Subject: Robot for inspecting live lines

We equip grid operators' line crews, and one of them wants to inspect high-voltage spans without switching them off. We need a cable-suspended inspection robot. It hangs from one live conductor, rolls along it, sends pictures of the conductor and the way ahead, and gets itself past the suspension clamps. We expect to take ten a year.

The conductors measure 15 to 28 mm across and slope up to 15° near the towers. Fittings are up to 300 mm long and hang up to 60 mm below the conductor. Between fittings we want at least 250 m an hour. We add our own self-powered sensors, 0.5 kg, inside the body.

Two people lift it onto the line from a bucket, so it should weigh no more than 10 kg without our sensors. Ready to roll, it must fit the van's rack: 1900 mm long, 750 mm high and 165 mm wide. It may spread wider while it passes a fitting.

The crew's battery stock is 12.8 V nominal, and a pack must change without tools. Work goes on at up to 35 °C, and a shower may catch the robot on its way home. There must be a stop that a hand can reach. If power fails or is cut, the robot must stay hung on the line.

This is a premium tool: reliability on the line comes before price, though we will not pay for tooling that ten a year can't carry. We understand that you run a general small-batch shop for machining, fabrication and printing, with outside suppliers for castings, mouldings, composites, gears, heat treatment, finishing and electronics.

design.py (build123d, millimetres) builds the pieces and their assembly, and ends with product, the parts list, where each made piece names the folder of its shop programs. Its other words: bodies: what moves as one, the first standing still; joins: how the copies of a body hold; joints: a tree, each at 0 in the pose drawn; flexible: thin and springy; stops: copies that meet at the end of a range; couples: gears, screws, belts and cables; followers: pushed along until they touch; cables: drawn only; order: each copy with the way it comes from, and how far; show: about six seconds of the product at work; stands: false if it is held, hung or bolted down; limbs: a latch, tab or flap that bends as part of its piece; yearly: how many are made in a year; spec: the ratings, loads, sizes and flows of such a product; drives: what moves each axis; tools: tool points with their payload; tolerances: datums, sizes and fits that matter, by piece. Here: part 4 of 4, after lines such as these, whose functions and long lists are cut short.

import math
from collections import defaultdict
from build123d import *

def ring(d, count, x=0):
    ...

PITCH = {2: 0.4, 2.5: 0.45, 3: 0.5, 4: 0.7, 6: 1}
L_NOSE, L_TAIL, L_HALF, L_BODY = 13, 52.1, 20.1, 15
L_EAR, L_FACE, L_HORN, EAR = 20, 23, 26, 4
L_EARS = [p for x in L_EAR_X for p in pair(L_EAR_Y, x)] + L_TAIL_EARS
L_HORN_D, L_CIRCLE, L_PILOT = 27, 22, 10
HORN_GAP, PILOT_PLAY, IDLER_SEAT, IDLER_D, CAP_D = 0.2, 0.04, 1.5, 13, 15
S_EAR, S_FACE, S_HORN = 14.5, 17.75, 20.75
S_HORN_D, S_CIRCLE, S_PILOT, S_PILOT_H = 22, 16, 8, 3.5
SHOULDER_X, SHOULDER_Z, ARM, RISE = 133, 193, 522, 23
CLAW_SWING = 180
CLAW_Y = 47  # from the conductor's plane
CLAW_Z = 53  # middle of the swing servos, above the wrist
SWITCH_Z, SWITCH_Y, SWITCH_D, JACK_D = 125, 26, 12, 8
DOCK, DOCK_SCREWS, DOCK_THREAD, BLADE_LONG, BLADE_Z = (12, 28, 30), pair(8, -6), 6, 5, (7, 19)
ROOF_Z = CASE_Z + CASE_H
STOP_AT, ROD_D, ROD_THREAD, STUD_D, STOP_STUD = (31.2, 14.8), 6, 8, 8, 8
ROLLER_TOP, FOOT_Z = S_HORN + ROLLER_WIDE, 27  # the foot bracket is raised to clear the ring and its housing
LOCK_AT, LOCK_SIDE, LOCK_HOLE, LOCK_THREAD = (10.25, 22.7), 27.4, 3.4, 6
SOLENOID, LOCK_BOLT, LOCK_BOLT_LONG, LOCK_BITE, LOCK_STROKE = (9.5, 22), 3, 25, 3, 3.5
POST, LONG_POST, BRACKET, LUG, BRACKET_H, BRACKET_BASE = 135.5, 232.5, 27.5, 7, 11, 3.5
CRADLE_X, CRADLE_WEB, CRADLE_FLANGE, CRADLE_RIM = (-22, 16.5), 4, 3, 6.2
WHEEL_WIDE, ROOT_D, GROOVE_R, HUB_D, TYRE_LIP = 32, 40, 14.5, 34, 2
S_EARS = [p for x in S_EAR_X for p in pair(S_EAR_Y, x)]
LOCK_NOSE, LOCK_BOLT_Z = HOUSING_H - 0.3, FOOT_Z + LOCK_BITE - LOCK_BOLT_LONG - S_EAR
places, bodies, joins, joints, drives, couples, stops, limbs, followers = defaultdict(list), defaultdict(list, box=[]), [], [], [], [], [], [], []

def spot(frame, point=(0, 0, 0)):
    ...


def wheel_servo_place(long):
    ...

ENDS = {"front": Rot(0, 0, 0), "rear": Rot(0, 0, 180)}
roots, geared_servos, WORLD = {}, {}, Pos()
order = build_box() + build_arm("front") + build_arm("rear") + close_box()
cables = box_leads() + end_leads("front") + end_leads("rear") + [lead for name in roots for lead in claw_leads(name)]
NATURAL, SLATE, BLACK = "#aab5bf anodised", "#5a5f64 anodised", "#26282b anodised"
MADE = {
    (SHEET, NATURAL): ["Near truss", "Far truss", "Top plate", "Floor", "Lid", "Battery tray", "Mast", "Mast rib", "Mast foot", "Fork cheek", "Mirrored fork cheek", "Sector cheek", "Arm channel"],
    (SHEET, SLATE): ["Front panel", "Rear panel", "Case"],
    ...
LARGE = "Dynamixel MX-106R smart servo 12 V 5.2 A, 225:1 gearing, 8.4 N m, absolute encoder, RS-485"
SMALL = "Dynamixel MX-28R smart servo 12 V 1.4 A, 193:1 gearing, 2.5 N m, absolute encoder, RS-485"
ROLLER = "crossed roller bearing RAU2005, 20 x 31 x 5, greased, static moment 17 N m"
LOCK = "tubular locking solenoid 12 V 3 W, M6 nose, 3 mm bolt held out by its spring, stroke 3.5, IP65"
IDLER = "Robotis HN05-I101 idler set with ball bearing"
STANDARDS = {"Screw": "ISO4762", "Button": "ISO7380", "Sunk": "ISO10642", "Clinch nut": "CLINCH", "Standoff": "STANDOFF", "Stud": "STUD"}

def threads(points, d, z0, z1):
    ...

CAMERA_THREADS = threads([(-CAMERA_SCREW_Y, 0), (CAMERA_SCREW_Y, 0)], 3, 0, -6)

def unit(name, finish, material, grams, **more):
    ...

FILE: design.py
def button(name, finish):
    return unit(name, finish, "stainless steel", 9, threads=[{"male": True, "d": SWITCH_D, "pitch": 1, "from": [0, 0, 0], "to": [0, 0, -12]}])


# While a unit is off the conductor the box leans against the line by BALANCE plus the line's slope, which the inertial sensor gives; SLOPE is the steepest approach to a tower.
# While the centre claw is off, the box sinks by SINK: the arms then stand at 58 degrees, and the shoulders hold 7.5 N m in place of 13.4
BALANCE, SLOPE, LIFT, DROP, SINK = 6, 15, 30, 150, 240
LEAN = BALANCE + SLOPE


def stance(lean=0, front=0, rear=0):
    """Shoulders and wrists that hold each unit parallel to the conductor, its wheels so far above the centre wheel, with the box's foot swung back by `lean`."""
    wheel = CLAW_Z + FOOT_Z + POST + CRADLE_WEB + L_HALF
    line, angles = wheel + ARM * math.sin(math.radians(RISE)), {}
    for end, slope, lift in (("front", lean, front), ("rear", -lean, rear)):
        reach = lift - wheel + SHOULDER_X * math.sin(math.radians(slope)) + line * math.cos(math.radians(slope))
        bend = math.degrees(math.asin(reach / ARM)) - RISE
        angles |= {end + " shoulder": round(slope + bend, 1), end + " wrist": round(-bend, 1)}
    return angles


def swing(end, angle):
    return {f"{end} {name} claw": angle for name in ("inner", "outer")}


def bolt(drawn):
    return {"centre lock": drawn * LOCK_STROKE}


def roll(angle):
    return {name + " wheel": angle for name in roots}


product = {
    "name": "Transmission line inspection robot",
    "yearly": 10,
    "pieces": {
        **{name: {"folder": name.lower().replace(" ", "_"), "material": material, "finish": finish, **({"flexible": True} if name == "Wiper" else {})}
           for (material, finish), names in MADE.items() for name in names},
        **{name: {"bought": f"{STANDARDS[kind]} {size}", "finish": "stainless steel"} for name in places for kind, _, size in [name.rpartition(" ")] if kind in STANDARDS},
        "Nut M3": {"bought": "ISO4032 M3", "finish": "stainless steel"},
        "Nut M8": {"bought": "ISO4035 M8x1", "finish": "stainless steel"},
        "Nut M12": {"bought": "ISO4035 M12x1", "finish": "stainless steel"},
        "Wheel screw": {"bought": "ISO7380 M4x8", "finish": "brass"},
        "Wheel washer": unit("thick washer DIN 7349 M4", "stainless steel", "stainless steel", 1.2),
        "Stop pin": {"bought": "ISO2338 3x10", "finish": "stainless steel"},
        "Dowel": {"bought": "ISO2338 4x8", "finish": "stainless steel"},
        "Lock solenoid": unit(LOCK, "steel", "steel", 10, threads=[{"male": True, "d": LOCK_THREAD, "pitch": PITCH[LOCK_THREAD], "from": [0, 0, 0], "to": [0, 0, LOCK_NOSE]}]),
        "Lock bolt": unit(LOCK, "stainless steel", "stainless steel", 2),
        "Stop stud": unit("round threaded spacer M3, 8 x 8", NATURAL, "aluminium", 1, threads=threads([(0, 0)], 3, 0, STOP_STUD)),
        "Stop sleeve": unit("rubber buffer sleeve 7.7 x 13 x 8, 80 Shore A", "black rubber", "rubber EPDM", 0.8),
        "Long stop sleeve": unit("rubber buffer sleeve 5.7 x 13 x 16, 80 Shore A", "black rubber", "rubber EPDM", 2),
        "Pinion bush": unit("wrapped bush ISO 3547 6 x 8 x 5, stainless back, PTFE lining", "stainless steel", "stainless steel", 0.8),
        "Sector bush": unit("wrapped bush ISO 3547 8 x 10 x 8, stainless back, PTFE lining", "stainless steel", "stainless steel", 1.7),
        "Key": unit("parallel key DIN 6885 A 3x3x8", "steel", "stainless steel", 0.5),
        "Roller outer ring": unit(ROLLER, "steel", "steel", 10),
        "Roller inner ring": unit(ROLLER, "steel", "steel", 5),
        "Bearing outer ring": {"bought": "BEARING 6900"},
        "Bearing inner ring": {"bought": "BEARING 6900"},
        "Large servo": unit(LARGE, "#858585 plastic", "aluminium", 143, threads=threads(L_EARS, 2.5, L_EAR, L_EAR - EAR) + threads(L_EARS, 2.5, -L_EAR, EAR - L_EAR)
                            + threads([(0, 0)], 3, IDLER_SEAT - L_FACE, 8 - L_FACE)),
        "Large horn": unit(LARGE, "#3a3c40 anodised", "aluminium", 10, threads=threads(ring(L_CIRCLE, 8), 2.5, L_HORN, L_FACE + HORN_GAP)),
        "Servo cap": unit("blanking cap for a 13 mm seat", "black plastic", "PA6", 0.4),
        "Small servo": unit(SMALL, "#4566b0 plastic", "PA6-GF30", 67, threads=threads(S_EARS, 2.5, S_EAR, S_EAR - EAR) + threads(S_EARS, 2.5, -S_EAR, EAR - S_EAR)),
        "Small horn": unit(SMALL, BLACK, "aluminium", 5, threads=threads(ring(S_CIRCLE, 8), 2, S_HORN, S_FACE + HORN_GAP)),
        "Idler hub": unit(IDLER, "blackened steel", "steel", 3),
        "Idler horn": unit(IDLER, "#3a3c40 anodised", "aluminium", 6, threads=threads(ring(L_CIRCLE, 8), 2.5, L_HORN, L_FACE + HORN_GAP)),
        "Battery": unit("LiFePO4 battery 4S 12.8 V 7 Ah 70 A in a sealed hard case with a blade socket, with protection board, fuse, thermistor, SMBus gauge and switch input", "#23324a plastic", "PC-ABS V0", 900),
        "Battery dock": unit("potted blade connector for the pack, 2 poles of 70 A and 6 of 5 A, gold-plated", "black plastic", "PA6-GF30 V0", 20, threads=threads(DOCK_SCREWS, 3, 0, DOCK_THREAD)),
        "Battery strap": unit("hook-and-loop strap 20 mm", "black fabric", "webbing", 6, flexible=True),
        "Computer": unit("compute module on a low carrier 55 x 60 with heat spreader and latching sockets, varnished, 5 V 3 A and 1.5 A for its ports", "green plastic", "FR4", 55),
        "Computer pad": unit("self-adhesive thermal gap pad 44 x 44 x 1.2, 3 W/m K", "#7f9bb5 plastic", "silicone", 6),
        "Converter pad": unit("self-adhesive thermal gap pad 24 x 20 x 4, 3 W/m K", "#7f9bb5 plastic", "silicone", 5),
        "Camera": unit("stereo camera, USB 3, 5 V 2 W", "black plastic", "aluminium", 60, threads=CAMERA_THREADS),
        "Line camera": unit("fisheye stereo camera, 160 degrees, IP65, USB, 5 V 1.5 W", "black plastic", "aluminium", 35, threads=CAMERA_THREADS),
        "Inertial sensor": unit("inertial sensor module, 9 axes, 5 V 0.1 W", "#858585 plastic", "aluminium", 4),
        "Satellite receiver": unit("GNSS receiver with patch aerial, 5 V 0.3 W", "#d8d8d4 plastic", "ASA", 16),
        "Radio": unit("telemetry radio with patch aerial, 5 V 1 W", "#d8d8d4 plastic", "ASA", 16),
        "Main switch": button("latching push switch M12, 24 V 2 A, IP67", "stainless steel"),
        "Stop button": button("latching stop button M12 with a 22 mm cap, normally closed, 24 V 2 A, IP67", "#c0281e plastic"),
        "Charging socket": {"bought": "JACK 5.5x2.1"},
        "Grommet": unit("split oval grommet for a 21 x 8.5 slot", "black rubber", "rubber EPDM", 0.6),
        "Short bush": unit("split snap bush 16 for a 3 mm wall", "black plastic", "TPE", 0.3),
        "Wrist bush": unit("split oval snap bush 19 x 12.5 for a 6.4 mm wall", "black plastic", "TPE", 0.4),
        "Mast bush": unit("split oval snap bush 16 x 7 for a 4.8 mm wall", "black plastic", "TPE", 0.3),
        "Lamp window": unit("clear blanking plug for a 6 mm hole", "clear", "silicone", 0.1),
        "Access plug": unit("blanking plug for a 22 mm hole in 2.3 mm sheet", "#aab5bf plastic", "rubber EPDM", 0.8),
        "Cable clip": unit("self-adhesive clip for 5 mm cable", "black plastic", "PA6", 0.2),
        "Edge trim": unit("grommet strip for 1.5 mm sheet", "black rubber", "rubber EPDM", 1.5),
    },
    "bodies": dict(bodies),
    "joins": joins,
    "joints": sorted(joints, key=lambda joint: ["shoulder", "pinion", "wrist", "lock", "claw", "wheel"].index(joint["name"].split()[-1])),
    "drives": drives,
    "couples": couples,
    "tolerances": {"together": [["Sector cheek", "Sector"]]},  # the dowel's hole is reamed through both
    "stops": stops,
    "limbs": limbs,
    "followers": followers,
    "tools": [*[{"on": bodies[end + " outer claw"][0], "at": spot(roots[end + " outer"] * wheel_servo_place(POST), (0, 0, CLAW_Y)), "payload_kg": 0} for end in ENDS],
              {"on": "Case-1", "at": [0, 0, ROOF_Z], "payload_kg": 0.5}],
    "cables": cables,
    "order": order,
    "show": [
        {"move": {**stance(LEAN), **roll(130)}, "seconds": 0.5},
        {"move": stance(LEAN, front=LIFT), "seconds": 0.2},
        {"move": swing("front", CLAW_SWING), "seconds": 0.6},
        {"move": {**stance(LEAN, front=-DROP), **roll(290)}, "seconds": 0.6},
        {"move": {**stance(LEAN, front=LIFT), **roll(450)}, "seconds": 0.6},
        {"move": swing("front", 0), "seconds": 0.6},
        {"move": stance(LEAN), "seconds": 0.2},
        {"move": stance(0, -LIFT, -LIFT), "seconds": 0.4},
        {"move": bolt(drawn=True), "seconds": 0.1},
        {"move": {"centre claw": CLAW_SWING}, "seconds": 0.6},
        {"move": {**stance(0, SINK, SINK), **roll(580)}, "seconds": 0.6},
        {"move": {**stance(0, -LIFT, -LIFT), **roll(710)}, "seconds": 0.6},
        {"move": {"centre claw": 0}, "seconds": 0.6},
        {"move": bolt(drawn=False), "seconds": 0.1},
        {"move": stance(-LEAN), "seconds": 0.4},
        {"move": stance(-LEAN, rear=LIFT), "seconds": 0.2},
        {"move": swing("rear", CLAW_SWING), "seconds": 0.6},
        {"move": {**stance(-LEAN, rear=-DROP), **roll(870)}, "seconds": 0.6},
        {"move": {**stance(-LEAN, rear=LIFT), **roll(1030)}, "seconds": 0.6},
        {"move": swing("rear", 0), "seconds": 0.6},
        {"move": stance(-LEAN), "seconds": 0.2},
        {"move": stance(), "seconds": 0.5},
    ],
    "stands": False,  # it hangs on the conductor by its wheels
    # While a unit is off the conductor, the centre wheel carries nearly all of it, with the payload
    "spec": {"grams": 8000, "size": [1680, 140, 666], "volts": 12.8, "loads": [{"on": "Tyre-1", "newtons": 90, "way": [0, 0, 1], "at": spot(roots["centre"] * wheel_servo_place(LONG_POST), (0, ROOT_D / 2, CLAW_Y))}]},
}
